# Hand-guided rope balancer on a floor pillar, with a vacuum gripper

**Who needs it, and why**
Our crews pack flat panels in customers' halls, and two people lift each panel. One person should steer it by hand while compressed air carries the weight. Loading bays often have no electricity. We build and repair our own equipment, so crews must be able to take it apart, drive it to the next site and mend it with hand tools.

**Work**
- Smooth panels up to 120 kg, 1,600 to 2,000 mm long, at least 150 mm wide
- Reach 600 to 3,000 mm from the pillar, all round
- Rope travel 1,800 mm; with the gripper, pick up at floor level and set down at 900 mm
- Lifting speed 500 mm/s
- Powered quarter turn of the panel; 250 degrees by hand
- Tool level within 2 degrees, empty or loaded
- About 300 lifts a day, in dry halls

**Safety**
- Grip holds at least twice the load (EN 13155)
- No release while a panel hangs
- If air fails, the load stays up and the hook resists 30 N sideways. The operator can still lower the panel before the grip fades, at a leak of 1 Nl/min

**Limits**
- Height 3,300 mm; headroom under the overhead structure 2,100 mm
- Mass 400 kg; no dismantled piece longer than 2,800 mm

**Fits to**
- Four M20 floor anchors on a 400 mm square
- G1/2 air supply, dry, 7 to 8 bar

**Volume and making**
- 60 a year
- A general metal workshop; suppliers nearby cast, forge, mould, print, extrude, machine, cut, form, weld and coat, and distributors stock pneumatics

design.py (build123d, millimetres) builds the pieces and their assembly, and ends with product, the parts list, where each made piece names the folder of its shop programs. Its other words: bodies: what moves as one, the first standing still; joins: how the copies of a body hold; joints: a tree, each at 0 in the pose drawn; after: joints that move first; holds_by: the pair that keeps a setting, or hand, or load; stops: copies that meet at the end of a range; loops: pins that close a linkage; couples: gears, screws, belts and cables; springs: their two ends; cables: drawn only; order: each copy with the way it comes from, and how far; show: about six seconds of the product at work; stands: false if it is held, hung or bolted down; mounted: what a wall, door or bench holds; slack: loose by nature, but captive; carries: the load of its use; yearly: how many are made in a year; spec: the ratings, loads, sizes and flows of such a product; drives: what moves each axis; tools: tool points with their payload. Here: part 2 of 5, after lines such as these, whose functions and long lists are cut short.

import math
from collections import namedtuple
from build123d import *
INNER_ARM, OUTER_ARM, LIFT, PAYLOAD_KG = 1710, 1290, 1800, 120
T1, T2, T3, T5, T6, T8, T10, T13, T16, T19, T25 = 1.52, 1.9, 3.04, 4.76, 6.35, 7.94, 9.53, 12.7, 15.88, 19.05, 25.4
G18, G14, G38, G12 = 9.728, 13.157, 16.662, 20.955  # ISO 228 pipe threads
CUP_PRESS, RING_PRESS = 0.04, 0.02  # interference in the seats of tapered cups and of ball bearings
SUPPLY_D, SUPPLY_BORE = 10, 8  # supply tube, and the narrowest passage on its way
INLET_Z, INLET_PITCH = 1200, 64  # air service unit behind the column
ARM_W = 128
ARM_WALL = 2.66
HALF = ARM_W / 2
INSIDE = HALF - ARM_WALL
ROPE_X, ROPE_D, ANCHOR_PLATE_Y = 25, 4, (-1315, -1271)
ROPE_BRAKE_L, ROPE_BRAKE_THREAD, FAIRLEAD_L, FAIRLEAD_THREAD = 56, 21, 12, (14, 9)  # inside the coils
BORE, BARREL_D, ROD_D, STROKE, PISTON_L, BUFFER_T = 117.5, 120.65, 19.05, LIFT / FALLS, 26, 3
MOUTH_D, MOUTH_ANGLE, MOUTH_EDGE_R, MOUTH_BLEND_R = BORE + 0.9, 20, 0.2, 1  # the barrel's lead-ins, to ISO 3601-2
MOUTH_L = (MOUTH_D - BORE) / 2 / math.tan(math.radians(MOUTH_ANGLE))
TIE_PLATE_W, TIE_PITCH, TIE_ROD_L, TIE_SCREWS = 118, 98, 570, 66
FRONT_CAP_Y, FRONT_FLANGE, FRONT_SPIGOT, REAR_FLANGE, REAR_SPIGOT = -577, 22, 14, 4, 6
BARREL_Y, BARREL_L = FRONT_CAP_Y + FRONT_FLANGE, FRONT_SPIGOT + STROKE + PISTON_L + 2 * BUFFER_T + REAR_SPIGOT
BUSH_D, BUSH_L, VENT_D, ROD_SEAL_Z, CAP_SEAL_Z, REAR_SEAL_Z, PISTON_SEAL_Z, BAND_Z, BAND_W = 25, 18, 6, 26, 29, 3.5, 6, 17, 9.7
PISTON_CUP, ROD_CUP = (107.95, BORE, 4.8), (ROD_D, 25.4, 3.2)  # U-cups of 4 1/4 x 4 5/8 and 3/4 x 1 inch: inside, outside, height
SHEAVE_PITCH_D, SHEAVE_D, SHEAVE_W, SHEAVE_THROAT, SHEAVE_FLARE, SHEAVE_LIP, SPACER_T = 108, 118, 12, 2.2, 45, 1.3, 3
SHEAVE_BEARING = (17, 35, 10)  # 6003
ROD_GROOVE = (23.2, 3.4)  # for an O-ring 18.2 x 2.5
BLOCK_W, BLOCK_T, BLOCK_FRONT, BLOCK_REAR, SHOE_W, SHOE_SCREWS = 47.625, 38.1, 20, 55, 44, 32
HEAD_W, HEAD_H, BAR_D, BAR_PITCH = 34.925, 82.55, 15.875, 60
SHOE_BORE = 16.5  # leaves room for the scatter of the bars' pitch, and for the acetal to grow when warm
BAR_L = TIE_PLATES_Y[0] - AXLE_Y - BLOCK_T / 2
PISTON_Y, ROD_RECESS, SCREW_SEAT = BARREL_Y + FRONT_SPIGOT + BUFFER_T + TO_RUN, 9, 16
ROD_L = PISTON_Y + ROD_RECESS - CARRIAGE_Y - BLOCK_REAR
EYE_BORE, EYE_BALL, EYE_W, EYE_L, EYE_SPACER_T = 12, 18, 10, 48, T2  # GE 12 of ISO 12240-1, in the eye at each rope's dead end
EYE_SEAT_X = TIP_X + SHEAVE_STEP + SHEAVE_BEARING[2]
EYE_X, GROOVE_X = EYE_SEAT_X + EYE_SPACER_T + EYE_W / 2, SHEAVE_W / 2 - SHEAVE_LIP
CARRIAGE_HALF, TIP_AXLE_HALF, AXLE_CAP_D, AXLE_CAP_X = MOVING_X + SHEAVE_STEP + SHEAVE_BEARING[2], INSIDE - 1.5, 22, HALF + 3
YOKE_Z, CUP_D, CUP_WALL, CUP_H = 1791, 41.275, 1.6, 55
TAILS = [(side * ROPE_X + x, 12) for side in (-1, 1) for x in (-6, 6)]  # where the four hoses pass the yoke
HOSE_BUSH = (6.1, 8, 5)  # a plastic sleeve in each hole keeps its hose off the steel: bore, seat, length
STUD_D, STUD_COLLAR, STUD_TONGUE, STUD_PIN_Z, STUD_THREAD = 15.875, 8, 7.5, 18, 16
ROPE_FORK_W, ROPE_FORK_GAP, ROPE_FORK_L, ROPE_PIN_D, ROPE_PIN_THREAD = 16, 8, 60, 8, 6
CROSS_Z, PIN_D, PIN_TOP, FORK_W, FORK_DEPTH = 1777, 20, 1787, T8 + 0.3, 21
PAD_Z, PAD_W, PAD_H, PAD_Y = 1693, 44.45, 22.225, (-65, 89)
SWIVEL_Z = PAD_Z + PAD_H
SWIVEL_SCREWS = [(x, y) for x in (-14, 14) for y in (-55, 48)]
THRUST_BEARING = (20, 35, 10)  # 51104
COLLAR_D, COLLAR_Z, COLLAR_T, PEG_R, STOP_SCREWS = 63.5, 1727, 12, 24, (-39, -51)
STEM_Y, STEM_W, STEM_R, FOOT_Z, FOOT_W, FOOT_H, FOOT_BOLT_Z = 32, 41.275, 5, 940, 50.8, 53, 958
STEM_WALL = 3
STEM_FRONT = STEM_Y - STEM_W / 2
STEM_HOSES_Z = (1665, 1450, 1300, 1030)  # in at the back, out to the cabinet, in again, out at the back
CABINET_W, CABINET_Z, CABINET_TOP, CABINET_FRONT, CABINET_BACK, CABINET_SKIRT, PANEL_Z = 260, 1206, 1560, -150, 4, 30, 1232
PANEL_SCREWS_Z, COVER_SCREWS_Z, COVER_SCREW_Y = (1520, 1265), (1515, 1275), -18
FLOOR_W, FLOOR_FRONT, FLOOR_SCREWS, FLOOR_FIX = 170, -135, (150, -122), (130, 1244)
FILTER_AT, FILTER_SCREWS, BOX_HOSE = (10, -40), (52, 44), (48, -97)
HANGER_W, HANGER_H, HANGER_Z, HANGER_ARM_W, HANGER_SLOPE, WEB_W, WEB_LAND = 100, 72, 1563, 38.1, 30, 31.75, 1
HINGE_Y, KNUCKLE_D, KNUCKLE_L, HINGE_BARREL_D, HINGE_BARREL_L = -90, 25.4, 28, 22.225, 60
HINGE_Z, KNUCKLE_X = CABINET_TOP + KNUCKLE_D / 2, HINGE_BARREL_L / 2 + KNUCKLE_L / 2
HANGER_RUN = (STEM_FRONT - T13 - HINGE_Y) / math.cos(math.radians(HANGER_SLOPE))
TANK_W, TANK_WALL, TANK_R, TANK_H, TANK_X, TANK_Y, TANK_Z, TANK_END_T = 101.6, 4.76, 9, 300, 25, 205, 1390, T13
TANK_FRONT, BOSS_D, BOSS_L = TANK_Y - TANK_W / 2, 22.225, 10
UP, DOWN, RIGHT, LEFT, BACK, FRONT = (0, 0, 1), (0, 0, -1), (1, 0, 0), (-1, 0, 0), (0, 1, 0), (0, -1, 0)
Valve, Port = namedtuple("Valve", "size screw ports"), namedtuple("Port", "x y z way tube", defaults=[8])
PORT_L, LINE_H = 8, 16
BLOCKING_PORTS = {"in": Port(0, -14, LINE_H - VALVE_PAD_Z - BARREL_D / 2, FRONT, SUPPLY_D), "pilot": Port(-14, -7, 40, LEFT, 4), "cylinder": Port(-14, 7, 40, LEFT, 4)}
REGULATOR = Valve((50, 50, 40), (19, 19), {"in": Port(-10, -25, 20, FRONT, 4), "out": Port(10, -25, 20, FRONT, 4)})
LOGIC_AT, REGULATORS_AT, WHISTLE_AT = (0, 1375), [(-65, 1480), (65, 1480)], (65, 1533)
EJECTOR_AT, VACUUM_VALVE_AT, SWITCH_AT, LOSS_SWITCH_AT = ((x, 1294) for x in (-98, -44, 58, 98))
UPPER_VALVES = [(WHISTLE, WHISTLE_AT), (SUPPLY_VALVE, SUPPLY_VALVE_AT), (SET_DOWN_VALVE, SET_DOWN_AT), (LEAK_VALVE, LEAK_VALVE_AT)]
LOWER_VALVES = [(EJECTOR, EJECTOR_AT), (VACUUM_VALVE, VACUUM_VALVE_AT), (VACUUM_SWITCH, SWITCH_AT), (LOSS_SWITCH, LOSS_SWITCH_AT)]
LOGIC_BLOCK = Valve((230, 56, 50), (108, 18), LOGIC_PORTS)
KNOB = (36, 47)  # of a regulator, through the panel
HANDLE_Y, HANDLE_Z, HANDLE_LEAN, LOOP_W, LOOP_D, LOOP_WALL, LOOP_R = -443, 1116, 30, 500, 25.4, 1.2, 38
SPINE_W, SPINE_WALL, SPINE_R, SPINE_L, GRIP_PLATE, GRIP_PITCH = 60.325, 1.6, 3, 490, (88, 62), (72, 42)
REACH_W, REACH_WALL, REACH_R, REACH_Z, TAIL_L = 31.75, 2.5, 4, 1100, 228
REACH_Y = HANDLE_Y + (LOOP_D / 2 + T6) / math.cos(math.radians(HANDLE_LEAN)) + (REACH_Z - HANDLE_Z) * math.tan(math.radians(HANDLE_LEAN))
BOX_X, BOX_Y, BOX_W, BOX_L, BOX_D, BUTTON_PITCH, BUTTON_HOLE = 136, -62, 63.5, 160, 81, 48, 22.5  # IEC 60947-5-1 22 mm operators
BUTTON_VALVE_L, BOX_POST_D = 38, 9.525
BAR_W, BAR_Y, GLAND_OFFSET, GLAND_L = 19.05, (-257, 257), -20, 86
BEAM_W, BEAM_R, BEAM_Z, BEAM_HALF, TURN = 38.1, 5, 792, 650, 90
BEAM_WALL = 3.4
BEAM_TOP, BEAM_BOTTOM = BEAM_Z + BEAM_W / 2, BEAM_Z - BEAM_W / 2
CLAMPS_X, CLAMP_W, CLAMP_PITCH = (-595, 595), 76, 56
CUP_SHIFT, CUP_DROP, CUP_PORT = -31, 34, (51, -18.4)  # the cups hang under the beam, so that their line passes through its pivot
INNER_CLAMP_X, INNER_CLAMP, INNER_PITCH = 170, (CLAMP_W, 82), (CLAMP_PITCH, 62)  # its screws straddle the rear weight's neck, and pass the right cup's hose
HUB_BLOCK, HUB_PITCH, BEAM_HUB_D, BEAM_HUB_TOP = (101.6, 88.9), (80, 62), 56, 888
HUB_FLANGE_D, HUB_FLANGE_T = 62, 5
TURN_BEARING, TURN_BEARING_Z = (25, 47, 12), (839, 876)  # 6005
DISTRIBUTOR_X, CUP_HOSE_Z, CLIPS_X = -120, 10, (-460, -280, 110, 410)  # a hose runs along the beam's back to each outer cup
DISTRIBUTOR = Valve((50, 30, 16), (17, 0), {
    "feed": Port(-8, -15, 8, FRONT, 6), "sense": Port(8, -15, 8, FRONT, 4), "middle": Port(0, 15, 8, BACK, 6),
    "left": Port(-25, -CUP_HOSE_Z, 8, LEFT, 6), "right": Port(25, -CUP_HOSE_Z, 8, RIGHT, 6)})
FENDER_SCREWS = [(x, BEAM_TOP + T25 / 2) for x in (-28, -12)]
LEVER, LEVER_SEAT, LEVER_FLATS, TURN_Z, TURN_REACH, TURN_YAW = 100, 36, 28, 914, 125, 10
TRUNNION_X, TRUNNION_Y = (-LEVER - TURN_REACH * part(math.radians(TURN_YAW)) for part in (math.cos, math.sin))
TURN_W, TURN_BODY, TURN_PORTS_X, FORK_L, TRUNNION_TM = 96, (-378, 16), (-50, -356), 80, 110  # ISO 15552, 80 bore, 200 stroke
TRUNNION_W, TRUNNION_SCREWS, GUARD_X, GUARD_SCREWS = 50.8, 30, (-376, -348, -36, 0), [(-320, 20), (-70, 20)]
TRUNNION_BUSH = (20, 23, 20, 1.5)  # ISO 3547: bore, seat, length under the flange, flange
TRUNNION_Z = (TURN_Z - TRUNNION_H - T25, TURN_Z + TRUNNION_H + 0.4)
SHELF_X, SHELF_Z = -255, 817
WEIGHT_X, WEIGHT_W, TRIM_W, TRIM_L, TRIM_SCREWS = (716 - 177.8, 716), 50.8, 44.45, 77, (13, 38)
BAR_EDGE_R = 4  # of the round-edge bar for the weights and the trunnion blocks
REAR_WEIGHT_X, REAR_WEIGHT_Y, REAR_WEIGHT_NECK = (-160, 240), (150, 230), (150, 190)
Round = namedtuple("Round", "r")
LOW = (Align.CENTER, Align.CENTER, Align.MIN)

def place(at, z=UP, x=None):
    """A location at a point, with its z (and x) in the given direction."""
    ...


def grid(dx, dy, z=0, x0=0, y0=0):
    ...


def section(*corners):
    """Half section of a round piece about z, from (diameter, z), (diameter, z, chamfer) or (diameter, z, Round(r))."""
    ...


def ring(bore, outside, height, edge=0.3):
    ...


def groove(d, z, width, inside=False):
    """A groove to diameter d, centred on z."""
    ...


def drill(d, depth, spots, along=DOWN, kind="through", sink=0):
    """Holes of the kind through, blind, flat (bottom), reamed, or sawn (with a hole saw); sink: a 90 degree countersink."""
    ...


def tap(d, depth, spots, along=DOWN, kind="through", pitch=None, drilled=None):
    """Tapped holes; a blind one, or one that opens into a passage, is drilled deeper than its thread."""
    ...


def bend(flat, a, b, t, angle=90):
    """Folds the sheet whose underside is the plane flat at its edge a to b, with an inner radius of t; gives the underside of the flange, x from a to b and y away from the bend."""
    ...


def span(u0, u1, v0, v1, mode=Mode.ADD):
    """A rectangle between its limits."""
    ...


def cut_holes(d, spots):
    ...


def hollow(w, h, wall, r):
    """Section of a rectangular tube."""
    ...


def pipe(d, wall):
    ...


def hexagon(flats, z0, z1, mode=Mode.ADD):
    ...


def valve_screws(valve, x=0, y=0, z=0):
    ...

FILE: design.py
def make_rope_guide():
    """Its origin lies between the ropes."""
    front, rear, half, ear, ear_w, lip = -28, 15, 64, 81, 9, 22
    with BuildPart() as p:
        with BuildSketch():
            Polygon((-half, front), (half, front), (half, -ear_w), (ear, -ear_w), (ear, ear_w), (half, ear_w), (40, rear), (-40, rear), (-half, ear_w), (-ear, ear_w),
                    (-ear, -ear_w), (-half, -ear_w), align=None)
            cut_holes(12.5, [(side * ROPE_X, 0) for side in (1, -1)])
        extrude(amount=T2)
        for way in (1, -1):
            with BuildSketch(bend(Plane.XY, (way * ear, way * ear_w), (way * ear, -way * ear_w), T2)) as tip:
                span(0, 2 * ear_w, 0, 14)
                fillet(tip.vertices().group_by(Axis.Y)[-1], 5)
            extrude(amount=T2)
        with BuildSketch(bend(Plane.XY, (half, front), (-half, front), T2, -90)):
            Polygon((0, 0), (2 * half, 0), (2 * half, 6), (half + 34, lip), (half - 34, lip), (0, 6), align=None)
            cut_holes(10, [(half + side * ROPE_X, 12) for side in (1, -1)])
        extrude(amount=T2)
    return p.part


def make_anchor_plate():
    """Welded under the nose from side to side, it takes a catch of the rope brakes into the arm's walls. Its front edge is the lip under the nose cover."""
    with BuildPart() as p:
        with BuildSketch() as plate:
            span(-HALF, HALF, *ANCHOR_PLATE_Y)
            fillet(plate.vertices().group_by(Axis.Y)[0], 4)
            cut_holes(12.5, [(side * ROPE_X, -OUTER_ARM) for side in (1, -1)])
        extrude(amount=T8)
    return p.part


def make_fairlead():  # screwed into the rope brake; its bell mouth takes a rope that is pulled 25 degrees aside
    bore, (d, length) = ROPE_D + 1, FAIRLEAD_THREAD
    with BuildPart() as p:
        revolve(section((bore, -length, 0.5), (d, -length, 0.8), (d, 0), (20, 0), (20, FAIRLEAD_L, 1), (11.5, FAIRLEAD_L), (bore, FAIRLEAD_L - 7, Round(20))), Axis.Z)
        groove(d - 1.6, -1, 2)
    return p.part


# ---------------------------------------------------------------- lift unit
def make_rear_plate():
    with BuildPart() as p:
        with BuildSketch() as plate:
            Rectangle(ARM_W, ARM_W)
            fillet(plate.vertices().group_by(Axis.Y)[0], 2 * ARM_WALL)
        extrude(amount=T10)
    return p.part


BAR_SPOTS = [(0, side * BAR_PITCH / 2) for side in (1, -1)]


def make_tie_plate():
    """Stands on the arm's floor, 2 mm clear of its sides and top."""
    half = TIE_PLATE_W / 2
    with BuildPart() as p:
        with BuildSketch() as plate:
            span(-half, half, -half, INSIDE)
            fillet(plate.vertices(), 6)
            Circle(ROD_D / 2 + 1.5, mode=Mode.SUBTRACT)  # shuts the rod's bush in
        extrude(amount=T10)
        drill(8.5, T10, grid(TIE_PITCH, TIE_PITCH, T10))
        drill(8.5, T10, [(*at, T10) for at in BAR_SPOTS], sink=18)
        tap(5, 10, [(side * TIE_SCREWS / 2, INSIDE, T10 / 2) for side in (1, -1)], FRONT, "blind")
    return p.part


def make_guide_bar():
    """Guides the carriage, and takes the ropes' pull from the head block back to the cylinder."""
    with BuildPart() as p:
        revolve(section((0, 0), (BAR_D - 0.8, 0), (BAR_D, 1.5), (BAR_D, BAR_L - 1.5), (BAR_D - 0.8, BAR_L), (0, BAR_L)), Axis.Z)
        tap(8, 20, [(0, 0, BAR_L)], DOWN, "blind")
        tap(8, 20, [(0, 0, 0)], UP, "blind")
    return p.part


def make_head_block():
    """Holds the tip axle, which crosses it at the origin, on the ends of the guide bars."""
    with BuildPart() as p:
        Box(HEAD_W, HEAD_H, BLOCK_T)
        drill(SHEAVE_BEARING[0], HEAD_W, [(HEAD_W / 2, 0, 0)], LEFT, "reamed")
        drill(8.5, BLOCK_T, [(*at, BLOCK_T / 2) for at in BAR_SPOTS])
    return p.part


def make_barrel():
    """Honed tube, alike at both ends: each mouth has a rounded lead-in that takes the seals before it squeezes them."""
    edge, blend = Round(MOUTH_EDGE_R), Round(MOUTH_BLEND_R)
    with BuildPart() as p:
        revolve(section((MOUTH_D, 0, edge), (BARREL_D, 0), (BARREL_D, BARREL_L), (MOUTH_D, BARREL_L, edge), (BORE, BARREL_L - MOUTH_L, blend),
                        (BORE, MOUTH_L, blend)), Axis.Z)
    return p.part


def make_front_cap():
    top, spigot, bore = FRONT_FLANGE + FRONT_SPIGOT, BORE - 0.3, ROD_D + 0.25
    with BuildPart() as p:
        revolve(section((BUSH_D, 0, 0.5), (BARREL_D, 0, 0.5), (BARREL_D, FRONT_FLANGE), (spigot, FRONT_FLANGE), (spigot, top, 1), (bore, top, 0.5), (bore, BUSH_L),
                        (BUSH_D, BUSH_L)), Axis.Z)
        groove(BORE - 5.1, CAP_SEAL_Z, 4.15)
        groove(ROD_CUP[1], ROD_SEAL_Z, ROD_CUP[2] + 0.8, inside=True)
        tap(G38, 12, [(0, BARREL_D / 2, FRONT_FLANGE / 2)], FRONT, "blind", drilled=22)
        drill(10, top - FRONT_FLANGE / 2, [(0, 43, top)], kind="blind")
    return p.part


def make_rod_bush():
    with BuildPart() as p:
        revolve(ring(ROD_D + 0.12, BUSH_D + 0.08, BUSH_L, 0.5), Axis.Z)
    return p.part


def make_rear_cap():
    """The dead side of the piston breathes through its hole."""
    top = REAR_SPIGOT + REAR_FLANGE
    with BuildPart() as p:
        revolve(section((VENT_D, 0), (BORE - 0.3, 0, 1), (BORE - 0.3, REAR_SPIGOT), (BARREL_D, REAR_SPIGOT), (BARREL_D, top, 0.5), (VENT_D, top)), Axis.Z)
        groove(BORE - 3.3, REAR_SEAL_Z, 2.5)
    return p.part


def make_piston():
    d, recess = BORE - 0.5, ROD_D + 0.05
    with BuildPart() as p:
        revolve(section((recess, 0, 0.5), (d, 0, 1), (d, PISTON_L, 1), (20, PISTON_L), (20, SCREW_SEAT), (12.5, SCREW_SEAT), (12.5, ROD_RECESS),
                        (recess, ROD_RECESS)), Axis.Z)
        groove(PISTON_CUP[0], PISTON_SEAL_Z, PISTON_CUP[2] + 0.8)
        groove(BORE - 3.1, BAND_Z, BAND_W + 0.3)
        groove(ROD_GROOVE[0], ROD_RECESS / 2, ROD_GROOVE[1], inside=True)  # seals the way past the rod's screw
    return p.part


def make_buffer():
    """One on each face of the piston; it leaves the air port free."""
    with BuildPart() as p:
        with BuildSketch():
            pipe(60, 20)
        extrude(amount=BUFFER_T)
    return p.part


def make_piston_rod():
    with BuildPart() as p:
        revolve(section((0, 0), (ROD_D - 0.8, 0), (ROD_D, 1.5), (ROD_D, ROD_L - 1.5), (ROD_D - 0.8, ROD_L), (0, ROD_L)), Axis.Z)
        tap(12, 27, [(0, 0, ROD_L)], DOWN, "blind")
        tap(12, 27, [(0, 0, 0)], UP, "blind")
    return p.part


def make_carriage_block():
    """The axle crosses it at the origin; z points to the piston."""
    with BuildPart() as p:
        with BuildSketch(Plane.XY.offset(-BLOCK_FRONT)):
            Rectangle(BLOCK_W, BLOCK_T)
        extrude(amount=BLOCK_FRONT + BLOCK_REAR)
        drill(12.5, BLOCK_FRONT + BLOCK_REAR, [(0, 0, BLOCK_REAR)])
        drill(20, BLOCK_REAR, [(0, 0, -BLOCK_FRONT)], UP, "flat")
        drill(SHEAVE_BEARING[0], BLOCK_W, [(BLOCK_W / 2, 0, 0)], LEFT, "reamed")
        tap(5, 12, [(side * SHOE_SCREWS / 2, 0, BLOCK_REAR) for side in (1, -1)], DOWN, "blind")
    return p.part


def make_guide_shoe():
    """Slides on the guide bars between the inner sheaves, and keeps side load and twist off the rod."""
    with BuildPart() as p:
        with BuildSketch():
            RectangleRounded(SHOE_W, HEAD_H + 2, 10)
            cut_holes(ROD_D + 0.5, [(0, 0)])
        extrude(amount=T10)
        drill(SHOE_BORE, T10, [(*at, T10) for at in BAR_SPOTS], kind="reamed")
        drill(5.5, T10, [(side * SHOE_SCREWS / 2, 0, T10) for side in (1, -1)])
    return p.part


def make_axle(*steps):
    """Each half from its end to the middle, as corners of (diameter, distance from the middle, chamfer or Round(r))."""
    half = steps[0][1]
    with BuildPart() as p:
        revolve(section((0, -half), *((d, -z, edge) for d, z, edge in steps), *reversed(steps), (0, half)), Axis.Z)
        tap(6, 14, [(0, 0, half)], DOWN, "blind")
        tap(6, 14, [(0, 0, -half)], UP, "blind")
    return p.part


def make_tip_axle():
    """Its ends are stepped for the balls of the rope eyes."""
    end, step = EYE_BORE - 0.015, EYE_SEAT_X - 0.6
    return make_axle((end, TIP_AXLE_HALF, 0.5), (end, step, Round(0.8)), (SHEAVE_BEARING[0] - 0.015, step, 0.5))


def make_eye_spacer():
    with BuildPart() as p:
        with BuildSketch():
            pipe(22, (22 - EYE_BORE - 0.3) / 2)
        extrude(amount=EYE_SPACER_T)
    return p.part


def make_axle_cap():
    """Passes right through the arm's side and over the tip axle's end, where it clamps the sheaves and the eye's ball. The side takes only the hanging weight."""
    bore, d = EYE_BORE + 0.05, AXLE_CAP_D - 0.06
    floor, flange, top = (x - EYE_X - EYE_W / 2 for x in (TIP_AXLE_HALF + 0.5, HALF + 0.6, AXLE_CAP_X))
    with BuildPart() as p:
        revolve(section((bore, 0, 0.3), (d, 0, 0.5), (d, flange), (25, flange), (25, top, 0.5), (6.6, top), (6.6, floor), (bore, floor)), Axis.Z)
    return p.part


def make_carriage_axle():
    return make_axle((SHEAVE_BEARING[0] - 0.015, CARRIAGE_HALF - 0.25, 0.5))


def make_sheave():
    """The bearing snaps in past a barb, against a lip. The arm's top and floor keep the rope in its flared groove (ISO 16625)."""
    r, seat, root, mid = SHEAVE_D / 2, SHEAVE_BEARING[1] - 0.08, (SHEAVE_PITCH_D - ROPE_D) / 2, SHEAVE_W / 2
    barb, width = SHEAVE_BEARING[1] - 0.6, SHEAVE_BEARING[2]
    flank = math.radians(SHEAVE_FLARE / 2)
    apex = root + SHEAVE_THROAT - SHEAVE_THROAT / math.sin(flank)
    mouth = (r + 1 - apex) * math.tan(flank)
    with BuildPart() as p:
        revolve(section((30, 0), (SHEAVE_D, 0, 0.5), (SHEAVE_D, SHEAVE_W, 0.5), (barb, SHEAVE_W, 0.4), (barb, SHEAVE_LIP), (30, SHEAVE_LIP)), Axis.Z)
        groove(seat, SHEAVE_LIP + width / 2, width, inside=True)
        with BuildSketch(Plane.XZ) as vee:
            Polygon((apex, mid), (r + 1, mid - mouth), (r + 1, mid + mouth), align=None)
            fillet(vee.vertices().sort_by(Axis.X)[0], SHEAVE_THROAT)
        revolve(axis=Axis.Z, mode=Mode.SUBTRACT)
    return p.part


def make_sheave_spacer():
    with BuildPart() as p:
        revolve(ring(SHEAVE_BEARING[0] + 0.1, 22.225, SPACER_T), Axis.Z)
    return p.part


def make_end_washer():
    with BuildPart() as p:
        with BuildSketch():
            pipe(24, (24 - 6.4) / 2)
        extrude(amount=T1)
    return p.part


# ---------------------------------------------------------------- yoke and swivel
def make_yoke_plate():
    with BuildPart() as p:
        with BuildSketch():
            SlotCenterToCenter(2 * ROPE_X, CUP_D + 2)
            cut_holes(8.5, [(side * ROPE_X, 0) for side in (1, -1)])
        extrude(amount=T5)
        drill(HOSE_BUSH[1], T5, [(*at, T5) for at in TAILS], kind="reamed")
    return p.part


def make_rope_stud():
    """Its lock nut draws the collar tight on the yoke plate. The rope's fork straddles its tongue."""
    top = STUD_PIN_Z + ROPE_PIN_D
    with BuildPart() as p:
        revolve(section((0, -STUD_THREAD), (8, -STUD_THREAD, 1), (8, 0), (STUD_D, 0, 0.3), (STUD_D, top, 2), (0, top)), Axis.Z)
        groove(6.4, -1.25, 2.5)
        with Locations(*[(side * (STUD_TONGUE + STUD_D) / 2, 0, STUD_COLLAR) for side in (1, -1)]):
            Box(STUD_D, 2 * STUD_D, top, align=LOW, mode=Mode.SUBTRACT)
        drill(ROPE_PIN_D + 0.1, STUD_TONGUE, [(STUD_TONGUE / 2, 0, STUD_PIN_Z)], LEFT)
    return p.part


def make_coil_cup():
    with BuildPart() as p:
        with BuildSketch():
            pipe(CUP_D, CUP_WALL)
        extrude(amount=CUP_H)
    return p.part


def make_yoke_lug():
    half, drop = 13, 10
    with BuildPart() as p:
        with BuildSketch() as plate:
            span(-half, half, -drop, YOKE_Z - CROSS_Z)
            fillet(plate.vertices().group_by(Axis.Y)[0], 8)
        extrude(amount=T8)
        drill(8.2, T8, [(0, 0, T8)])
    return p.part


def make_swivel_pin():
    """Its origin is the face that bears on the thrust bearing."""
    foot = SWIVEL_Z - THRUST_BEARING[2]
    top, d = PIN_TOP - foot, PIN_D - 0.04
    with BuildPart() as p:
        revolve(section((0, -5), (31, -5, 0.5), (31, 0, 0.5), (d, 0), (d, top, 0.5), (0, top)), Axis.Z)
        drill(8.2, PIN_D, [(0, -PIN_D / 2, CROSS_Z - foot)], BACK)
        with Locations((0, 0, top - FORK_DEPTH)):
            Box(PIN_D + 2, FORK_W, FORK_DEPTH, align=LOW, mode=Mode.SUBTRACT)
    return p.part


def make_stop_collar():
    with BuildPart() as p:
        revolve(ring(PIN_D, COLLAR_D, COLLAR_T, 1), Axis.Z)
        tap(8, COLLAR_T, [(-PEG_R, 0, COLLAR_T)])
        tap(6, (COLLAR_D - PIN_D) / 2 + 1, [(0, COLLAR_D / 2, COLLAR_T / 2)], FRONT)
    return p.part


def make_swivel_plate():
    with BuildPart() as p:
        with BuildSketch():
            span(-PAD_W / 2, PAD_W / 2, PAD_Y[0], 60)
        extrude(amount=T10)
        drill(23, T10, [(0, 0, T10)], kind="reamed")
        drill(6.6, T10, [(x, y, T10) for x, y in SWIVEL_SCREWS])
        drill(4.5, T10, [(0, y, 0) for y in STOP_SCREWS], UP, sink=9.4)
    return p.part


def make_swivel_bush():
    bore, seat = PIN_D + 0.1, 23.07
    with BuildPart() as p:
        revolve(section((bore, 0.5), (seat, 0.5, 0.4), (seat, T10), (30, T10), (30, T10 + 2, 0.3), (bore, T10 + 2, 0.3)), Axis.Z)
    return p.part


def make_stop_block():
    """Overhangs the collar, so that the collar's screw meets it. x points to the front of the tool."""
    nose, shin, heel, chin, height = 16, 33, 57, 16, 40
    with BuildPart() as p:
        with BuildSketch():
            Polygon((shin, 0), (heel, 0), (heel, 10), (45, 16), (45, height), (nose, height), (nose, chin), (shin, chin), align=None)
        extrude(amount=T13)
        tap(4, 8, [(-y, 0, T13 / 2) for y in STOP_SCREWS], BACK, "blind", drilled=9.5)
    return p.part


def make_hanger_pad():
    with BuildPart() as p:
        with BuildSketch():
            span(-PAD_W / 2, PAD_W / 2, *PAD_Y)
        extrude(amount=PAD_H)
        drill(38, 17, [(0, 0, PAD_H)], kind="flat")  # room for the thrust bearing
        tap(6, 12, [(x, y, PAD_H) for x, y in SWIVEL_SCREWS], DOWN, "blind")
    return p.part


# ---------------------------------------------------------------- stem and cabinet
def make_stem():
    half, (top_in, upper, lower, foot_out) = STEM_W / 2, STEM_HOSES_Z
    with BuildPart() as p:
        with BuildSketch(Plane.XY.offset(FOOT_Z + FOOT_H)):
            hollow(STEM_W, STEM_W, STEM_WALL, STEM_R)
        extrude(amount=PAD_Z - FOOT_Z - FOOT_H)
        # The hoses run inside the stem
        drill(25, STEM_WALL, [(0, half, z) for z in (top_in, foot_out)], FRONT)
        drill(25, STEM_WALL, [(0, -half, z) for z in (upper, lower)], BACK)
        drill(9, STEM_WALL, [(0, -half, z) for z in PANEL_SCREWS_Z], BACK, sink=10.6)  # rivet nuts
    return p.part


def make_stem_foot():
    with BuildPart() as p:
        Box(FOOT_W, FOOT_W, FOOT_H, align=LOW)
        drill(10.2, FOOT_W, [(FOOT_W / 2, 0, FOOT_BOLT_Z - FOOT_Z)], LEFT)
        drill(25, FOOT_H, [(0, 0, 0)], UP, "reamed")
    return p.part


def make_hanger_web():
    """Blends the stem's front into the hanger pad; its origin is their corner."""
    with BuildPart() as p:
        with BuildSketch(Plane.YZ):
            Polygon((0, 0), (-T13 - WEB_LAND, 0), (-WEB_LAND, -T13), (0, -T13), align=None)
        extrude(amount=WEB_W / 2, both=True)
    return p.part


def make_hanger_plate():
    with BuildPart() as p:
        with BuildSketch():
            span(-HANGER_W / 2, HANGER_W / 2, 0, HANGER_H)
        extrude(amount=T13)
        drill(9, T13, [(side * 38, y, T13) for side in (1, -1) for y in (HANGER_H - 10, HANGER_H - 44)])
    return p.part


def make_hanger_arm():
    """Its origin is the hinge's axis; y runs up its slope to the plate."""
    with BuildPart() as p:
        with BuildSketch(Plane.XZ.offset(-HINGE_BARREL_D / 2)):
            Rectangle(HANGER_ARM_W, T13)
        extrude(amount=-HANGER_RUN)
        split(bisect_by=Plane((0, HANGER_RUN, 0), z_dir=Vector(0, -1, math.tan(math.radians(HANGER_SLOPE)))))
    return p.part


def make_hinge_barrel():
    with BuildPart() as p:
        revolve(ring(8.2, HINGE_BARREL_D, HINGE_BARREL_L, 0.5), Axis.Z)
    return p.part


def make_hinge_knuckle():
    """The cover only hangs from the pair; it is drawn off forward for service."""
    with BuildPart() as p:
        revolve(ring(8.2, KNUCKLE_D, KNUCKLE_L, 1), Axis.Z)
        for z in (4, 8, KNUCKLE_L - 8, KNUCKLE_L - 4):
            groove(KNUCKLE_D - 1.5, z, 0.8)
        tap(5, KNUCKLE_D / 2 - 3, [(0, -KNUCKLE_D / 2, KNUCKLE_L / 2)], BACK)
    return p.part


def make_tank_arm():
    with BuildPart() as p:
        with BuildSketch():
            hollow(REACH_W, REACH_W, REACH_WALL, REACH_R)
        extrude(amount=TANK_FRONT - STEM_Y - STEM_W / 2)
        drill(4, REACH_WALL, [(0, REACH_W / 2, 30)], FRONT)  # weld vent
    return p.part


def make_tank():
    with BuildPart() as p:
        with BuildSketch():
            hollow(TANK_W, TANK_W, TANK_WALL, TANK_R)
        extrude(amount=TANK_H / 2, both=True)
        drill(8, TANK_WALL, [(0, -TANK_W / 2, EJECTOR_AT[1] - TANK_Z)], BACK)
    return p.part


def make_tank_end():
    with BuildPart() as p:
        with BuildSketch():
            RectangleRounded(TANK_W, TANK_W, TANK_R)
        extrude(amount=TANK_END_T)
    return p.part


def make_tank_boss():
    with BuildPart() as p:
        Cylinder(BOSS_D / 2, BOSS_L, align=LOW)
        tap(G14, BOSS_L, [(0, 0, BOSS_L)])
    return p.part


PANEL_VALVES = [(LOGIC_BLOCK, LOGIC_AT), *((REGULATOR, at) for at in REGULATORS_AT), *UPPER_VALVES, *LOWER_VALVES]

PANEL_NUTS = [spot[:2] for valve, at in PANEL_VALVES for spot in valve_screws(valve, *at)] + [(side * FLOOR_FIX[0] / 2, FLOOR_FIX[1]) for side in (1, -1)]
PANEL_HALF, CLINCH_HOLE = CABINET_W / 2 - T2 - 0.1, 5.4


def make_valve_panel():
    """The cabinet's back; y is the height above the floor."""
    flat, top = PANEL_HALF - 2 * T3, CABINET_TOP - 2 * T2 - 1
    with BuildPart() as p:
        with BuildSketch():
            span(-flat, flat, PANEL_Z, top)
            cut_holes(6.6, [(0, z) for z in PANEL_SCREWS_Z])
            cut_holes(25, [(0, z) for z in STEM_HOSES_Z[1:3]])
            cut_holes(KNOB[0] + 2, REGULATORS_AT)  # both pressures are set from behind, with the cover on
            cut_holes(14, [EJECTOR_AT])
        extrude(amount=T3)
        for a, b in (((-flat, PANEL_Z), (-flat, top)), ((flat, top), (flat, PANEL_Z))):
            with BuildSketch(bend(Plane.XY, a, b, T3)):
                span(0, top - PANEL_Z, 0, 33)
            extrude(amount=T3)
        drill(CLINCH_HOLE, T3, [(*at, T3) for at in PANEL_NUTS])
        drill(CLINCH_HOLE, T3, [(PANEL_HALF, z, STEM_FRONT - COVER_SCREW_Y) for z in COVER_SCREWS_Z], LEFT)
    return p.part


def make_cabinet_cover():
    """A box, open at the back; z runs from its front to the panel, y downward from its top."""
    height, depth, step = CABINET_TOP - CABINET_Z, CABINET_BACK - CABINET_FRONT - 2 * T2, PANEL_Z - CABINET_Z
    x, y0, y1, back = CABINET_W / 2 - 2 * T2, 2 * T2, height - 2 * T2, lambda y: y - CABINET_FRONT - 2 * T2
    with BuildPart() as p:
        with BuildSketch():
            span(-x, x, y0, y1)
        extrude(amount=T2)
        with BuildSketch(bend(Plane.XY, (x, y0), (-x, y0), T2)):
            span(0.2 - T2, 2 * x + T2 - 0.2, 0, depth)
            cut_holes(5.5, [(x + side * KNUCKLE_X, back(HINGE_Y)) for side in (1, -1)])
        extrude(amount=T2)
        with BuildSketch(bend(Plane.XY, (-x, y1), (x, y1), T2)):
            span(0.2 - T2, 2 * x + T2 - 0.2, 0, depth)
            span(x - 62, x + 62, back(BOX_HOSE[1] - 12), depth, Mode.SUBTRACT)
        extrude(amount=T2)
        with BuildSketch(bend(Plane.XY, (-x, y0), (-x, y1), T2)):
            span(-2 * T2, y1, 0, depth)
            span(-2 * T2, y1 - step, depth, depth + CABINET_SKIRT)
        extrude(amount=T2)
        with BuildSketch(bend(Plane.XY, (x, y1), (x, y0), T2)):
            span(-2 * T2, y1, 0, depth)
            span(step - 2 * T2, y1, depth, depth + CABINET_SKIRT)
            cut_holes(4.5, [(z - CABINET_Z - 2 * T2, back(COVER_SCREW_Y)) for z in COVER_SCREWS_Z])
        extrude(amount=T2)
        drill(CLINCH_HOLE, T2, [(side * FLOOR_SCREWS[0] / 2, height, FLOOR_SCREWS[1] - CABINET_FRONT) for side in (1, -1)], FRONT)
    return p.part


def filter_screws(z):
    return [(FILTER_AT[0] + side * FILTER_SCREWS[0] / 2, FILTER_AT[1] + side * FILTER_SCREWS[1] / 2, z) for side in (1, -1)]


def make_cabinet_floor():
    half, rear = FLOOR_W / 2, STEM_FRONT - T3 - 2 * T2
    with BuildPart() as p:
        with BuildSketch() as plate:
            span(-half, half, FLOOR_FRONT, rear)
            fillet(plate.vertices().group_by(Axis.Y)[0], 5)
            cut_holes(50, [FILTER_AT])
            cut_holes(4.5, filter_screws(0) + [(side * FLOOR_SCREWS[0] / 2, FLOOR_SCREWS[1]) for side in (1, -1)])
            cut_holes(16, [(side * BOX_HOSE[0], BOX_HOSE[1]) for side in (1, -1)])
        extrude(amount=T2)
        rise = FLOOR_FIX[1] - CABINET_Z - T2
        with BuildSketch(bend(Plane.XY, (-half, rear), (half, rear), T2)):
            span(0, FLOOR_W, 0, rise + 8)
            cut_holes(4.5, [(half + side * FLOOR_FIX[0] / 2, rise) for side in (1, -1)])
        extrude(amount=T2)
    return p.part


# ---------------------------------------------------------------- handlebar
def make_reach_tube():
    with BuildPart() as p:
        with BuildSketch(Plane.XZ.offset(-STEM_FRONT)):
            hollow(REACH_W, REACH_W, REACH_WALL, REACH_R)
        extrude(amount=STEM_FRONT - REACH_Y + REACH_W)
        split(bisect_by=Plane((0, REACH_Y, 0), z_dir=Vector(0, 1, -math.tan(math.radians(HANDLE_LEAN)))))
        drill(4, REACH_WALL, [(0, -30, -REACH_W / 2)], UP)  # weld vent
    return p.part


def make_tail_tube():
    with BuildPart() as p:
        with BuildSketch():
            hollow(REACH_W, REACH_W, REACH_WALL, REACH_R)
        extrude(amount=TAIL_L)
    return p.part


def make_grip_plate(holes):
    with BuildPart() as p:
        with BuildSketch():
            RectangleRounded(*GRIP_PLATE, 5)
        extrude(amount=T6)
        holes(T6, grid(*GRIP_PITCH, T6))
    return p.part


def make_rear_grip_plate():
    return make_grip_plate(lambda depth, spots: tap(6, depth, spots))


def make_front_grip_plate():
    return make_grip_plate(lambda depth, spots: drill(6.6, depth, spots))


def make_spine():
    with BuildPart() as p:
        with BuildSketch(Plane.XZ):
            hollow(SPINE_W, LOOP_D, SPINE_WALL, SPINE_R)
        extrude(amount=SPINE_L / 2, both=True)
        drill(LOOP_D, SPINE_W, [(SPINE_W / 2, side * LOOP_W / 2, 0) for side in (1, -1)], LEFT, "sawn")
        drill(4, SPINE_WALL, [(0, 50 - SPINE_L / 2, -LOOP_D / 2)], UP)  # weld vent
    return p.part


def make_handlebar():
    """One half of the loop; the two are butt-welded in the copes of the spine."""
    half = LOOP_W / 2
    with BuildPart() as p:
        with BuildLine() as path:
            FilletPolyline((0, -half), (half, -half), (half, half), (0, half), radius=LOOP_R)
        with BuildSketch(Plane((0, -half, 0), z_dir=RIGHT)):
            pipe(LOOP_D, LOOP_WALL)
        sweep(path=path.wire())
    return p.part


BOX_SCREWS_Y = [BOX_Y + side * BUTTON_PITCH / 2 for side in (1, -1)]


def make_box_bar():
    with BuildPart() as p:
        with BuildSketch():
            span(-T6 / 2, T6 / 2, *BAR_Y)
        extrude(amount=BAR_W / 2, both=True)
        drill(4.5, T6, [(T6 / 2, BOX_SCREWS_Y[1] + k * BUTTON_PITCH, 0) for k in range(-2, 5)], LEFT)
    return p.part


def make_button_box():
    """A tray that lies on its inner side; y points out of the buttons' face."""
    x, y, wall, middle = BOX_L / 2 - 2 * T2, BOX_D / 2 - 2 * T2, BOX_W - 3 * T2, BOX_W / 2 - 2 * T2
    with BuildPart() as p:
        with BuildSketch():
            Rectangle(2 * x, 2 * y)
        extrude(amount=T2)
        for way in (1, -1):
            with BuildSketch(bend(Plane.XY, (way * x, way * y), (way * x, -way * y), T2)):
                span(0.2 - T2, 2 * y + T2 - 0.2, 0, wall)
                cut_holes(16.5, [(y - way * GLAND_OFFSET, middle)])
            extrude(amount=T2)
            with BuildSketch(bend(Plane.XY, (-way * x, way * y), (way * x, way * y), T2)):
                span(-2 * T2, 2 * x + 2 * T2, 0, wall)
                if way > 0:
                    cut_holes(BUTTON_HOLE, [(x + k * BUTTON_PITCH, middle) for k in (-1, 0, 1)])
            extrude(amount=T2)
    return p.part


def make_box_post():  # stands between the tray and its lid
    length = BOX_W - 2 * T2
    with BuildPart() as p:
        Cylinder(BOX_POST_D / 2, length, align=LOW)
        tap(4, 10, [(0, 0, length)], DOWN, "blind")
    return p.part


def make_box_lid():
    with BuildPart() as p:
        with BuildSketch():
            RectangleRounded(BOX_L, BOX_D, 1.5)
            cut_holes(4.5, [(side * BUTTON_PITCH / 2, 0) for side in (1, -1)])
        extrude(amount=T2)
    return p.part


# ---------------------------------------------------------------- beam axis
LEVER_Z = TURN_Z - T13 / 2


def make_pivot_shaft():
    d, top, foot = TURN_BEARING[0] - 0.02, FOOT_Z + FOOT_H - 5, TURN_BEARING_Z[0] + 1
    with BuildPart() as p:
        revolve(section((0, foot - 27), (16, foot - 27, 1.5), (16, foot), (d, foot, 0.5), (d, LEVER_Z + 0.4), (LEVER_SEAT, LEVER_Z + 0.4, 0.5),
                        (LEVER_SEAT, LEVER_Z + T13),
                        (42, LEVER_Z + T13, 0.5), (42, FOOT_Z, 1), (d - 0.02, FOOT_Z), (d - 0.02, top, 1), (0, top)), Axis.Z)
        groove(13, foot - 2, 4)
        drill(10.2, d, [(d / 2, 0, FOOT_BOLT_Z)], LEFT)
        with Locations(*[(side * (LEVER_FLATS / 2 + 5), 0, LEVER_Z) for side in (1, -1)]):  # flats that key the lever
            Box(10, LEVER_SEAT, T13, align=LOW, mode=Mode.SUBTRACT)
    return p.part


def make_lever():
    """Cranked, so that the fork clears it at both ends of the stroke."""
    with BuildPart() as p:
        with BuildSketch() as plate:
            Polygon((-LEVER - 19, -LEVER - 19), (-LEVER + 8, -LEVER - 19), (32, -14), (32, 32), (-20, 32), (-LEVER + 28, -LEVER + 34), (-LEVER - 19, -LEVER + 12),
                    align=None)
            fillet(plate.vertices(), 14)
            with BuildSketch(mode=Mode.SUBTRACT):
                Circle(LEVER_SEAT / 2 + 0.1)
                Rectangle(LEVER_FLATS + 0.2, 2 * LEVER_SEAT, mode=Mode.INTERSECT)
        extrude(amount=T13)
        drill(20, T13, [(-LEVER, -LEVER, T13)], kind="reamed")
    return p.part


def make_lever_collar():
    bore, top = TURN_BEARING[0] + 0.1, LEVER_Z - BEAM_HUB_TOP
    with BuildPart() as p:
        revolve(section((bore, 0, 0.3), (31.5, 0), (31.5, 1), (44.45, 1, 0.5), (44.45, top, 0.5), (bore, top, 0.3)), Axis.Z)
    return p.part


def make_pivot_spacer():  # between the inner rings
    with BuildPart() as p:
        revolve(ring(TURN_BEARING[0] + 0.1, 31.75, TURN_BEARING_Z[1] - TURN_BEARING_Z[0] - TURN_BEARING[2]), Axis.Z)
    return p.part


def make_pivot_washer():
    with BuildPart() as p:
        with BuildSketch():
            pipe(32, (32 - 16.5) / 2)
        extrude(amount=T5)
    return p.part


def make_beam_hub():
    seat, top, d = TURN_BEARING[1] - RING_PRESS, BEAM_HUB_TOP - BEAM_TOP, BEAM_HUB_D - 0.04
    low, high = TURN_BEARING_Z[0] + TURN_BEARING[2] - BEAM_TOP, TURN_BEARING_Z[1] - BEAM_TOP - 0.2
    with BuildPart() as p:
        # The block hangs on its flange, and the lower bearing alone carries the weight
        revolve(section((seat, 0, 0.5), (HUB_FLANGE_D, 0, 0.5), (HUB_FLANGE_D, HUB_FLANGE_T, 0.5), (d, HUB_FLANGE_T), (d, T25), (BEAM_HUB_D - 0.4, T25 + 1),
                        (BEAM_HUB_D - 0.4, top, 1),
                        (seat, top, 0.5), (seat, high), (41, high), (41, low), (seat, low)), Axis.Z)
    return p.part


def make_hub_block():
    with BuildPart() as p:
        Box(*HUB_BLOCK, T25, align=LOW)
        Cylinder(BEAM_HUB_D / 2, T25, align=LOW, mode=Mode.SUBTRACT)
        Cylinder(HUB_FLANGE_D / 2 + 0.3, HUB_FLANGE_T, align=LOW, mode=Mode.SUBTRACT)
        drill(11, T25, grid(*HUB_PITCH), UP)
        tap(5, 8, [(x, HUB_BLOCK[1] / 2, z - BEAM_TOP) for x, z in FENDER_SCREWS], FRONT, "blind")
    return p.part


def make_hose_fender():
    """A rib behind the hub that keeps the vacuum hoses off it as the beam turns; y is the height above the floor."""
    right, heel, toe, foot, sole, knee, top = -4, -50, -68, BEAM_TOP + 3, 837, 852, 878
    with BuildPart() as p:
        with BuildSketch() as plate:
            Polygon((heel, foot), (right, foot), (right, top), (-23, top), (toe + 6, knee), (toe + 6, sole + 6), (toe, sole + 6), (toe, sole), (heel, sole), align=None)
            fillet(plate.vertices(), 2)
            cut_holes(5.5, FENDER_SCREWS)
        extrude(amount=T3)
    return p.part


def make_holder(size, pitch, hole, cup=True):
    """A clamp plate; a cup is screwed into its tongue."""
    with BuildPart() as p:
        with BuildSketch():
            RectangleRounded(*size, 5)
            if cup:
                with Locations((CUP_SHIFT / 2, 0)):
                    SlotCenterToCenter(-CUP_SHIFT, 30)
            cut_holes(hole, grid(*pitch))
        extrude(amount=T6)
        if cup:
            tap(G14, T6, [(CUP_SHIFT, 0, T6)])
    return p.part


def make_hub_plate():
    return make_holder(HUB_BLOCK, HUB_PITCH, 11)


def make_cup_plate():
    return make_holder((CLAMP_W, CLAMP_W), (CLAMP_PITCH, CLAMP_PITCH), 9)


def make_clamp_plate():
    return make_holder((CLAMP_W, CLAMP_W), (CLAMP_PITCH, CLAMP_PITCH), 9, cup=False)


def make_inner_cup_plate():
    return make_holder(INNER_CLAMP, INNER_PITCH, 9)


def make_inner_clamp_plate():
    return make_holder(INNER_CLAMP, INNER_PITCH, 9, cup=False)


def make_beam():
    with BuildPart() as p:
        with BuildSketch(Plane.YZ):
            hollow(BEAM_W, BEAM_W, BEAM_WALL, BEAM_R)
        extrude(amount=BEAM_HALF, both=True)
        tap(4, BEAM_WALL, [(x, BEAM_W / 2, 0) for x in (*CLIPS_X, *(at[0] for at in valve_screws(DISTRIBUTOR, DISTRIBUTOR_X)))], FRONT)
    return p.part


def make_beam_end():
    """Closes the beam, and stands proud so that no clamp can slide off."""
    with BuildPart() as p:
        with BuildSketch() as plate:
            span(-BEAM_W / 2, BEAM_W / 2, -BEAM_W / 2, BEAM_W / 2 + 13)
            fillet(plate.vertices(), 2)
        extrude(amount=T6)
    return p.part


def make_counterweight():
    """Offsets the turning cylinder; y = 0 is the face against the beam."""
    with BuildPart() as p:
        with BuildSketch():
            span(*WEIGHT_X, -WEIGHT_W, 0)
        extrude(amount=BEAM_W)
        fillet(p.edges().filter_by(Axis.Y), BAR_EDGE_R)
        drill(9, BEAM_W, [(CLAMPS_X[1] + side * CLAMP_PITCH / 2, (BEAM_W - CLAMP_PITCH) / 2, BEAM_W) for side in (1, -1)])
        tap(12, 16, [(WEIGHT_X[0] + 15, -WEIGHT_W, BEAM_W / 2)], BACK, "blind")
        tap(8, 18, [(WEIGHT_X[1] - TRIM_W / 2, y - WEIGHT_W, BEAM_W) for y in TRIM_SCREWS], DOWN, "blind")
    return p.part


def make_rear_weight():  # welded to the beam's back, it brings the beam's centre of mass to its pivot
    with BuildPart() as p:
        with BuildSketch() as plate:
            span(*REAR_WEIGHT_X, *REAR_WEIGHT_Y)
            span(*REAR_WEIGHT_NECK, BEAM_W / 2, REAR_WEIGHT_Y[0])
            fillet(plate.vertices().filter_by(lambda v: v.Y > BEAM_W), 15)
        extrude(amount=T19)
    return p.part


def make_trim_weight():
    with BuildPart() as p:
        with BuildSketch():
            span(-TRIM_W / 2, TRIM_W / 2, 0, TRIM_L)
        extrude(amount=T25)
        fillet(p.edges().filter_by(Axis.Y), BAR_EDGE_R)
        drill(9, T25, [(0, y, T25) for y in TRIM_SCREWS], sink=18)
    return p.part


TRUNNION_SPOTS = [(TRUNNION_X + side * TRUNNION_SCREWS / 2, z + T25 / 2) for z in TRUNNION_Z for side in (1, -1)]


def make_upright():
    """Welded to the beam's front; y is the height above the floor."""
    left, right, top = TRUNNION_X - TRUNNION_W / 2, TRUNNION_X + TRUNNION_W / 2, TRUNNION_Z[1] + T25
    toe, neck, lobe, foot, shoulder = -94, -158, 780, 804, 864
    with BuildPart() as p:
        with BuildSketch() as plate:
            Polygon((left + 8, lobe), (neck, lobe), (neck, foot), (toe, foot), (toe, 831), (neck + 6, shoulder), (right, shoulder), (right, top), (left, top),
                    (left, 836), (SHELF_X, 830), (SHELF_X, foot), (left + 8, foot), align=None)
            fillet(plate.vertices().group_by(Axis.Y)[0], 20)
            with Locations((-183, 818)):
                RegularPolygon(10, 3, rotation=90, mode=Mode.SUBTRACT)
        extrude(amount=T13)
        drill(9, T13, [(x, z, T13) for x, z in TRUNNION_SPOTS])
    return p.part


def make_trunnion_block():
    """Its origin is the trunnion's axis."""
    back = -TRUNNION_Y - BEAM_W / 2 - T13
    with BuildPart() as p:
        with BuildSketch():
            span(-TRUNNION_W / 2, TRUNNION_W / 2, -22, back)
        extrude(amount=T25)
        fillet(p.edges().filter_by(Axis.Y), BAR_EDGE_R)
        drill(TRUNNION_BUSH[1], T25, [(0, 0, T25)], kind="reamed")
        tap(8, 16, [(side * TRUNNION_SCREWS / 2, back, T25 / 2) for side in (1, -1)], FRONT, "blind")
    return p.part


def make_hose_shelf():
    """Keeps the turning cylinder's hoses off the beam."""
    with BuildPart() as p:
        with BuildSketch() as plate:
            span(-85, 0, -T13, 16)
            fillet(plate.vertices().group_by(Axis.X)[0], 5)
            cut_holes(6, [(-70, 2), (-50, 2)])  # for hose ties
        extrude(amount=T5)
    return p.part


def make_cylinder_guard():
    """x from the trunnion; z runs back from the guard's front."""
    x0, x1, x2, x3 = GUARD_X
    flat = TURN_W / 2 - T1
    with BuildPart() as p:
        with BuildSketch():
            span(x0, x3, -flat, flat)
        extrude(amount=T1)
        for a, b, u in (((x1, flat), (x2, flat), lambda x: x - x1), ((x2, -flat), (x1, -flat), lambda x: x2 - x)):
            with BuildSketch(bend(Plane.XY, a, b, T1)):
                span(0, x2 - x1, 0, 78)
                cut_holes(5.5, [(u(x), y + flat) for x, y in GUARD_SCREWS])
            extrude(amount=T1)
    return p.part


def make_clevis_pin():
    d, length = 19.95, 40.3
    with BuildPart() as p:
        revolve(section((0, -length), (d, -length, 1), (d, 0), (28, 0), (28, 9, 1), (0, 9)), Axis.Z)
        tap(6, 14, [(0, 0, -length)], UP, "blind")
    return p.part


# ---------------------------------------------------------------- standard parts
SOCKET = {4: (7, 3), 5: (8.5, 4), 6: (10, 5), 8: (13, 6), 10: (16, 8), 12: (18, 10)}  # head, key
DOMED = {4: (7.6, 2.2, 2.5), 5: (9.5, 2.75, 3), 6: (10.5, 3.3, 4)}  # head, height, key
NUTS = {6: (10, 5.2, 7), 8: (13, 6.8, 9.2), 10: (16, 8.4, 11.4), 16: (24, 14.8, 19.6)}  # flats, height, height with insert


def make_cap_screw(d, length):
    head, key = SOCKET[d]
    with BuildPart() as p:
        revolve(section((0, -length), (d, -length, 0.5), (d, 0), (head, 0), (head, d, d / 10), (0, d)), Axis.Z)
        hexagon(key, 0.45 * d, d, Mode.SUBTRACT)
    return p.part


def make_button_screw(d, length):
    head, height, key = DOMED[d]
    with BuildPart() as p:
        revolve(section((0, -length), (d, -length, 0.5), (d, 0), (head, 0), (head, 0.15 * height), (0.8 * head, 0.65 * height), (0.42 * head, height),
                        (0, height)), Axis.Z)
        hexagon(key, 0.3 * height, height, Mode.SUBTRACT)
    return p.part


def make_sunk_screw(d, length):
    with BuildPart() as p:
        revolve(section((0, -length), (d, -length, 0.5), (d, -0.62 * d), (2.24 * d, 0), (0, 0)), Axis.Z)
        hexagon(0.625 * d, -0.44 * d, 0, Mode.SUBTRACT)
    return p.part


def make_set_screw(d, length):
    with BuildPart() as p:
        revolve(section((0, -length), (d, -length, 0.6), (d, 0), (0, 0)), Axis.Z)
        hexagon(d / 2, -0.65 * d, 0, Mode.SUBTRACT)
    return p.part


def hex_body(flats, height):
    hexagon(flats, 0, height)
    corners = flats / math.cos(math.radians(30)) + 0.02
    revolve(section((0, 0), (flats, 0), (corners, 0.062 * flats), (corners, height - 0.062 * flats), (flats, height), (0, height)), Axis.Z, mode=Mode.INTERSECT)


def make_bolt(length):
    with BuildPart() as p:
        hex_body(24, 10)
        revolve(section((0, -length), (16, -length, 0.6), (16, 0), (0, 0)), Axis.Z)
    return p.part


def make_nut(d, locking=False, flats=None, height=None):
    flats, height = flats or NUTS[d][0], height or NUTS[d][1]
    with BuildPart() as p:
        hex_body(flats, height)
        if locking:
            revolve(section((0, height), (0.94 * flats, height), (0.8 * flats, NUTS[d][2]), (0, NUTS[d][2])), Axis.Z)
        Cylinder(d / 2, 60, mode=Mode.SUBTRACT)
    return p.part


def make_ring(bore, outside, height, edge=0.1):
    with BuildPart() as p:
        revolve(ring(bore, outside, height, edge), Axis.Z)
    return p.part


def make_tie_rod():
    with BuildPart() as p:
        revolve(section((0, -TIE_ROD_L), (8, -TIE_ROD_L, 0.6), (8, 0), (0, 0)), Axis.Z)
    return p.part


def make_o_ring(bore, cord):
    with BuildPart() as p:
        Torus((bore + cord) / 2, cord / 2)
    return p.part


def make_u_cup(bore, outside, height):
    """Only the edges of its two thin lips touch, bent in by 0.2 and 0.3 mm; they point up, toward the pressure."""
    middle, root = (bore + outside) / 2, 0.4 * height
    with BuildPart() as p:
        revolve(section((bore + 0.4, 0), (outside - 0.6, 0), (outside - 0.6, 0.7 * height), (outside + 0.6, height), (outside - 1, height), (middle + 0.8, root),
                        (middle - 0.8, root), (bore + 1.2, height), (bore - 0.4, height), (bore + 0.4, 0.7 * height)), Axis.Z)
    return p.part


def make_inner_ring(d, outside, width):
    return make_ring(d, d + 0.32 * (outside - d), width, 0.3)


def make_outer_ring(d, outside, width):
    shield, land = d + 0.32 * (outside - d) + 0.1, outside - 0.32 * (outside - d)
    with BuildPart() as p:
        revolve(section((shield, 0.3), (land, 0.3), (land, 0), (outside, 0, 0.3), (outside, width, 0.3), (land, width), (land, width - 0.3),
                        (shield, width - 0.3)), Axis.Z)
    return p.part


def raceway(outside, cup):
    """Large and small diameter of a tapered roller bearing's cup."""
    return outside - 4.5, outside - 4.5 - 0.5 * cup


def make_cone(d, outside, width, cup):
    """Inner ring with its rollers; z = 0 is its back face."""
    large, small = raceway(outside, cup)
    rib, nose = d + 0.42 * (outside - d), d + 0.2 * (outside - d)
    with BuildPart() as p:
        revolve(section((d, 0, 0.8), (rib, 0), (rib, width - cup), (large - 0.08, width - cup), (small + 0.92, width - 2), (nose, width - 2), (nose, width),
                        (d, width, 0.5)), Axis.Z)
    return p.part


def make_cup(d, outside, width, cup):
    large, small = raceway(outside, cup)
    with BuildPart() as p:
        revolve(section((large, width - cup), (outside, width - cup, 0.5), (outside, width, 0.8), (small, width)), Axis.Z)
    return p.part


def make_thrust_washer(on_shaft):
    """The shaft washer with the balls, or the housing washer."""
    d, outside, height = THRUST_BEARING
    with BuildPart() as p:
        if on_shaft:
            revolve(section((d, 0, 0.3), (outside - 0.2, 0), (outside - 0.2, 2.8), (32.5, 2.8), (32.5, height - 2.85), (22.5, height - 2.85), (22.5, 2.8),
                            (d, 2.8)), Axis.Z)
        else:
            revolve(section((d + 1, height - 2.8), (outside, height - 2.8), (outside, height, 0.3), (d + 1, height)), Axis.Z)
    return p.part


def make_lip_seal(d, outside, width):
    with BuildPart() as p:
        revolve(section((d + 2, 0), (outside, 0, 0.5), (outside, width, 0.5), (outside - 4, width), (outside - 4, 2), (d + 5, 2), (d + 4, width - 1),
                        (d - 0.3, width - 3)), Axis.Z)
    return p.part


def make_lock_nut():
    with BuildPart() as p:
        revolve(section((80, 0, 0.5), (95, 0), (105, 3), (105, 18, 0.5), (80, 18, 0.5)), Axis.Z)
        with PolarLocations(52, 4, 45):
            Box(7, 8, 18, align=LOW, mode=Mode.SUBTRACT)
    return p.part


def make_grommet(hole, wall):
    """Its lip springs out behind the wall."""
    bore, seat, tip = hole - 3.4, hole + 0.2, -wall - 1.5
    with BuildPart() as p:
        revolve(section((bore, tip), (hole - 1, tip), (hole + 1.2, -wall), (seat, -wall), (seat, 0), (hole + 5, 0), (hole + 5, 2, 0.8), (bore, 2)), Axis.Z)
    return p.part


def make_clinch_nut():
    with BuildPart() as p:
        revolve(section((4, -0.9), (CLINCH_HOLE, -0.9), (CLINCH_HOLE, 0), (7.9, 0), (7.9, 2), (4, 2)), Axis.Z)
    return p.part


def make_rivet_nut():
    with BuildPart() as p:
        revolve(section((6, -13), (9.04, -13, 0.5), (9.04, -0.78), (10.6, 0), (6.4, 0), (6.4, -5), (6, -5)), Axis.Z)
    return p.part


# Push-in fittings: thread, its length, flats, height of the hexagon, height of the tube's axis, length of the leg, tube
ELBOW_14, ELBOW_18 = (G14, 9, 17, 6, 17, 24, 6), (G18, 6, 13, 4, 12, 18, 6)
LONG_ELBOW, SUPPLY_ELBOW = (G14, 10, 17, 18, 41, 24, SUPPLY_D), (G14, 8, 17, 4, 15, 22, SUPPLY_D)


def make_elbow(thread, shank, flats, nut, rise, leg, tube, tee=False):
    top = rise + tube / 2 + 2.5
    with BuildPart() as p:
        hex_body(flats, nut)
        revolve(section((0, -shank), (thread, -shank, 0.5), (thread, 0), (flats - 3, 0), (flats - 3, top, 2), (0, top)), Axis.Z)
        with BuildSketch(Plane.YZ):
            with Locations((0, rise)):
                Circle(tube / 2 + 2.2)
        extrude(amount=leg, both=tee)
        with Locations((0, 0, -shank)):
            Cylinder(tube / 2 - 1, shank + rise, align=LOW, mode=Mode.SUBTRACT)
        with BuildSketch(Plane.YZ):
            with Locations((0, rise)):
                Circle(tube / 2 + 0.1)
        extrude(amount=leg, both=tee, mode=Mode.SUBTRACT)
    return p.part


STRAIGHT_L = 20


def make_straight(thread, shank, flats, tube):
    with BuildPart() as p:
        hex_body(flats, 7)
        revolve(section((0, -shank), (thread, -shank, 0.5), (thread, 0), (tube + 4.6, 0), (tube + 4.6, STRAIGHT_L, 1), (0, STRAIGHT_L)), Axis.Z)
        revolve(section((0, -shank), (tube - 2, -shank), (tube - 2, 4), (tube + 0.2, 4), (tube + 0.2, STRAIGHT_L), (0, STRAIGHT_L)), Axis.Z, mode=Mode.SUBTRACT)
    return p.part


def make_top_plug():
    with BuildPart() as p:
        hex_body(22, 20)
        revolve(section((0, -12), (G14, -12, 0.5), (G14, 0), (0, 0)), Axis.Z)
    return p.part


def collars(ports):
    """Ports that stand out of a bought unit."""
    for x, y, z, way, tube in ports.values():
        with Locations(place((x, y, z), way)):
            with Locations((0, 0, -2)):
                Cylinder(tube / 2 + 2, PORT_L + 2, align=LOW)
            Cylinder(tube / 2 + 0.1, PORT_L, align=LOW, mode=Mode.SUBTRACT)


def make_valve(valve, screw, bonnet=None, knob=None, silencer=False):
    """A bought valve that stands on z = 0; its bonnet points up, its knob down."""
    w, h, height = valve.size
    with BuildPart() as p:
        with BuildSketch():
            RectangleRounded(w, h, 2)
            cut_holes(screw + 0.5, valve_screws(valve))
        extrude(amount=height)
        collars(valve.ports)
        if bonnet:
            d, rise = bonnet
            revolve(section((0, height), (d, height), (d, height + rise - 16, 4), (20, height + rise - 16), (20, height + rise, 2), (0, height + rise)), Axis.Z)
        if knob:
            d, drop = knob
            revolve(section((0, -drop), (d - 4, -drop, 2), (d - 4, -drop / 2), (d, -drop / 2), (d, 0), (0, 0)), Axis.Z)
        if silencer:
            with Locations(place((0, -h / 2, 24), FRONT)):
                Cylinder(8, 38, align=LOW)
    return p.part


def make_blocking_valve():
    with BuildPart() as p:
        revolve(section((10, -10), (G38, -10, 0.5), (G38, 0), (22, 0), (22, 6), (0, 6), (0, 4), (10, 4)), Axis.Z)
        with Locations((0, 0, 6)):
            Box(28, 28, 46, align=LOW)
        collars(BLOCKING_PORTS)
    return p.part


CHECK_VALVE_L = 40


def make_check_valve():
    """Screwed into the service unit's inlet."""
    with BuildPart() as p:
        hex_body(27, CHECK_VALVE_L)
        revolve(section((0, -12), (G12, -12, 0.8), (G12, 0), (0, 0)), Axis.Z)
        with Locations(place((0, 0, CHECK_VALVE_L), DOWN)):
            Cylinder(G12 / 2, 14, align=LOW, mode=Mode.SUBTRACT)  # G1/2 inlet
    return p.part


def make_hose_clip():
    """Its origin is the screw; it hooks over a 6 mm hose."""
    r, t = 3.1, 1.2
    with BuildPart() as p:
        with BuildSketch(Plane.YZ):
            with Locations((-CUP_HOSE_Z, r)):
                Circle(r + t)
            span(-CUP_HOSE_Z, r + t - CUP_HOSE_Z, 0, r)
            span(-CUP_HOSE_Z, 5, 0, t)
            with Locations((-CUP_HOSE_Z, r)):
                Circle(r, mode=Mode.SUBTRACT)
            span(-2 * CUP_HOSE_Z, r - CUP_HOSE_Z, -r, r, Mode.SUBTRACT)
        extrude(amount=5, both=True)
        Cylinder(2.25, 2 * t, mode=Mode.SUBTRACT)
    return p.part


def make_service_unit():
    """Shut-off valve and filter regulator; z stands off the column, y is up. Its outlet points into the column."""
    with BuildPart() as p:
        with BuildSketch():
            RectangleRounded(90, 50, 4)
            cut_holes(6.6, [(side * INLET_PITCH / 2, 15) for side in (1, -1)])
        extrude(amount=52)
        collars({"out": Port(0, 0, 0, DOWN, SUPPLY_D)})
        for way, d, length in ((FRONT, 42, 115), (BACK, 34, 52)):
            with Locations(place((0, 25 * way[1], 27), way)):
                Cylinder(d / 2, length, align=LOW)
        with Locations((0, 0, 52)):
            Cylinder(20, 14, align=LOW)
        with Locations(place((45, 0, 27), LEFT)):
            Cylinder(G12 / 2, 14, align=LOW, mode=Mode.SUBTRACT)
    return p.part


FILTER_PORTS = {"in": Port(-13, -14, 45, UP, 6), "out": Port(16, 12, 45, UP, 6)}
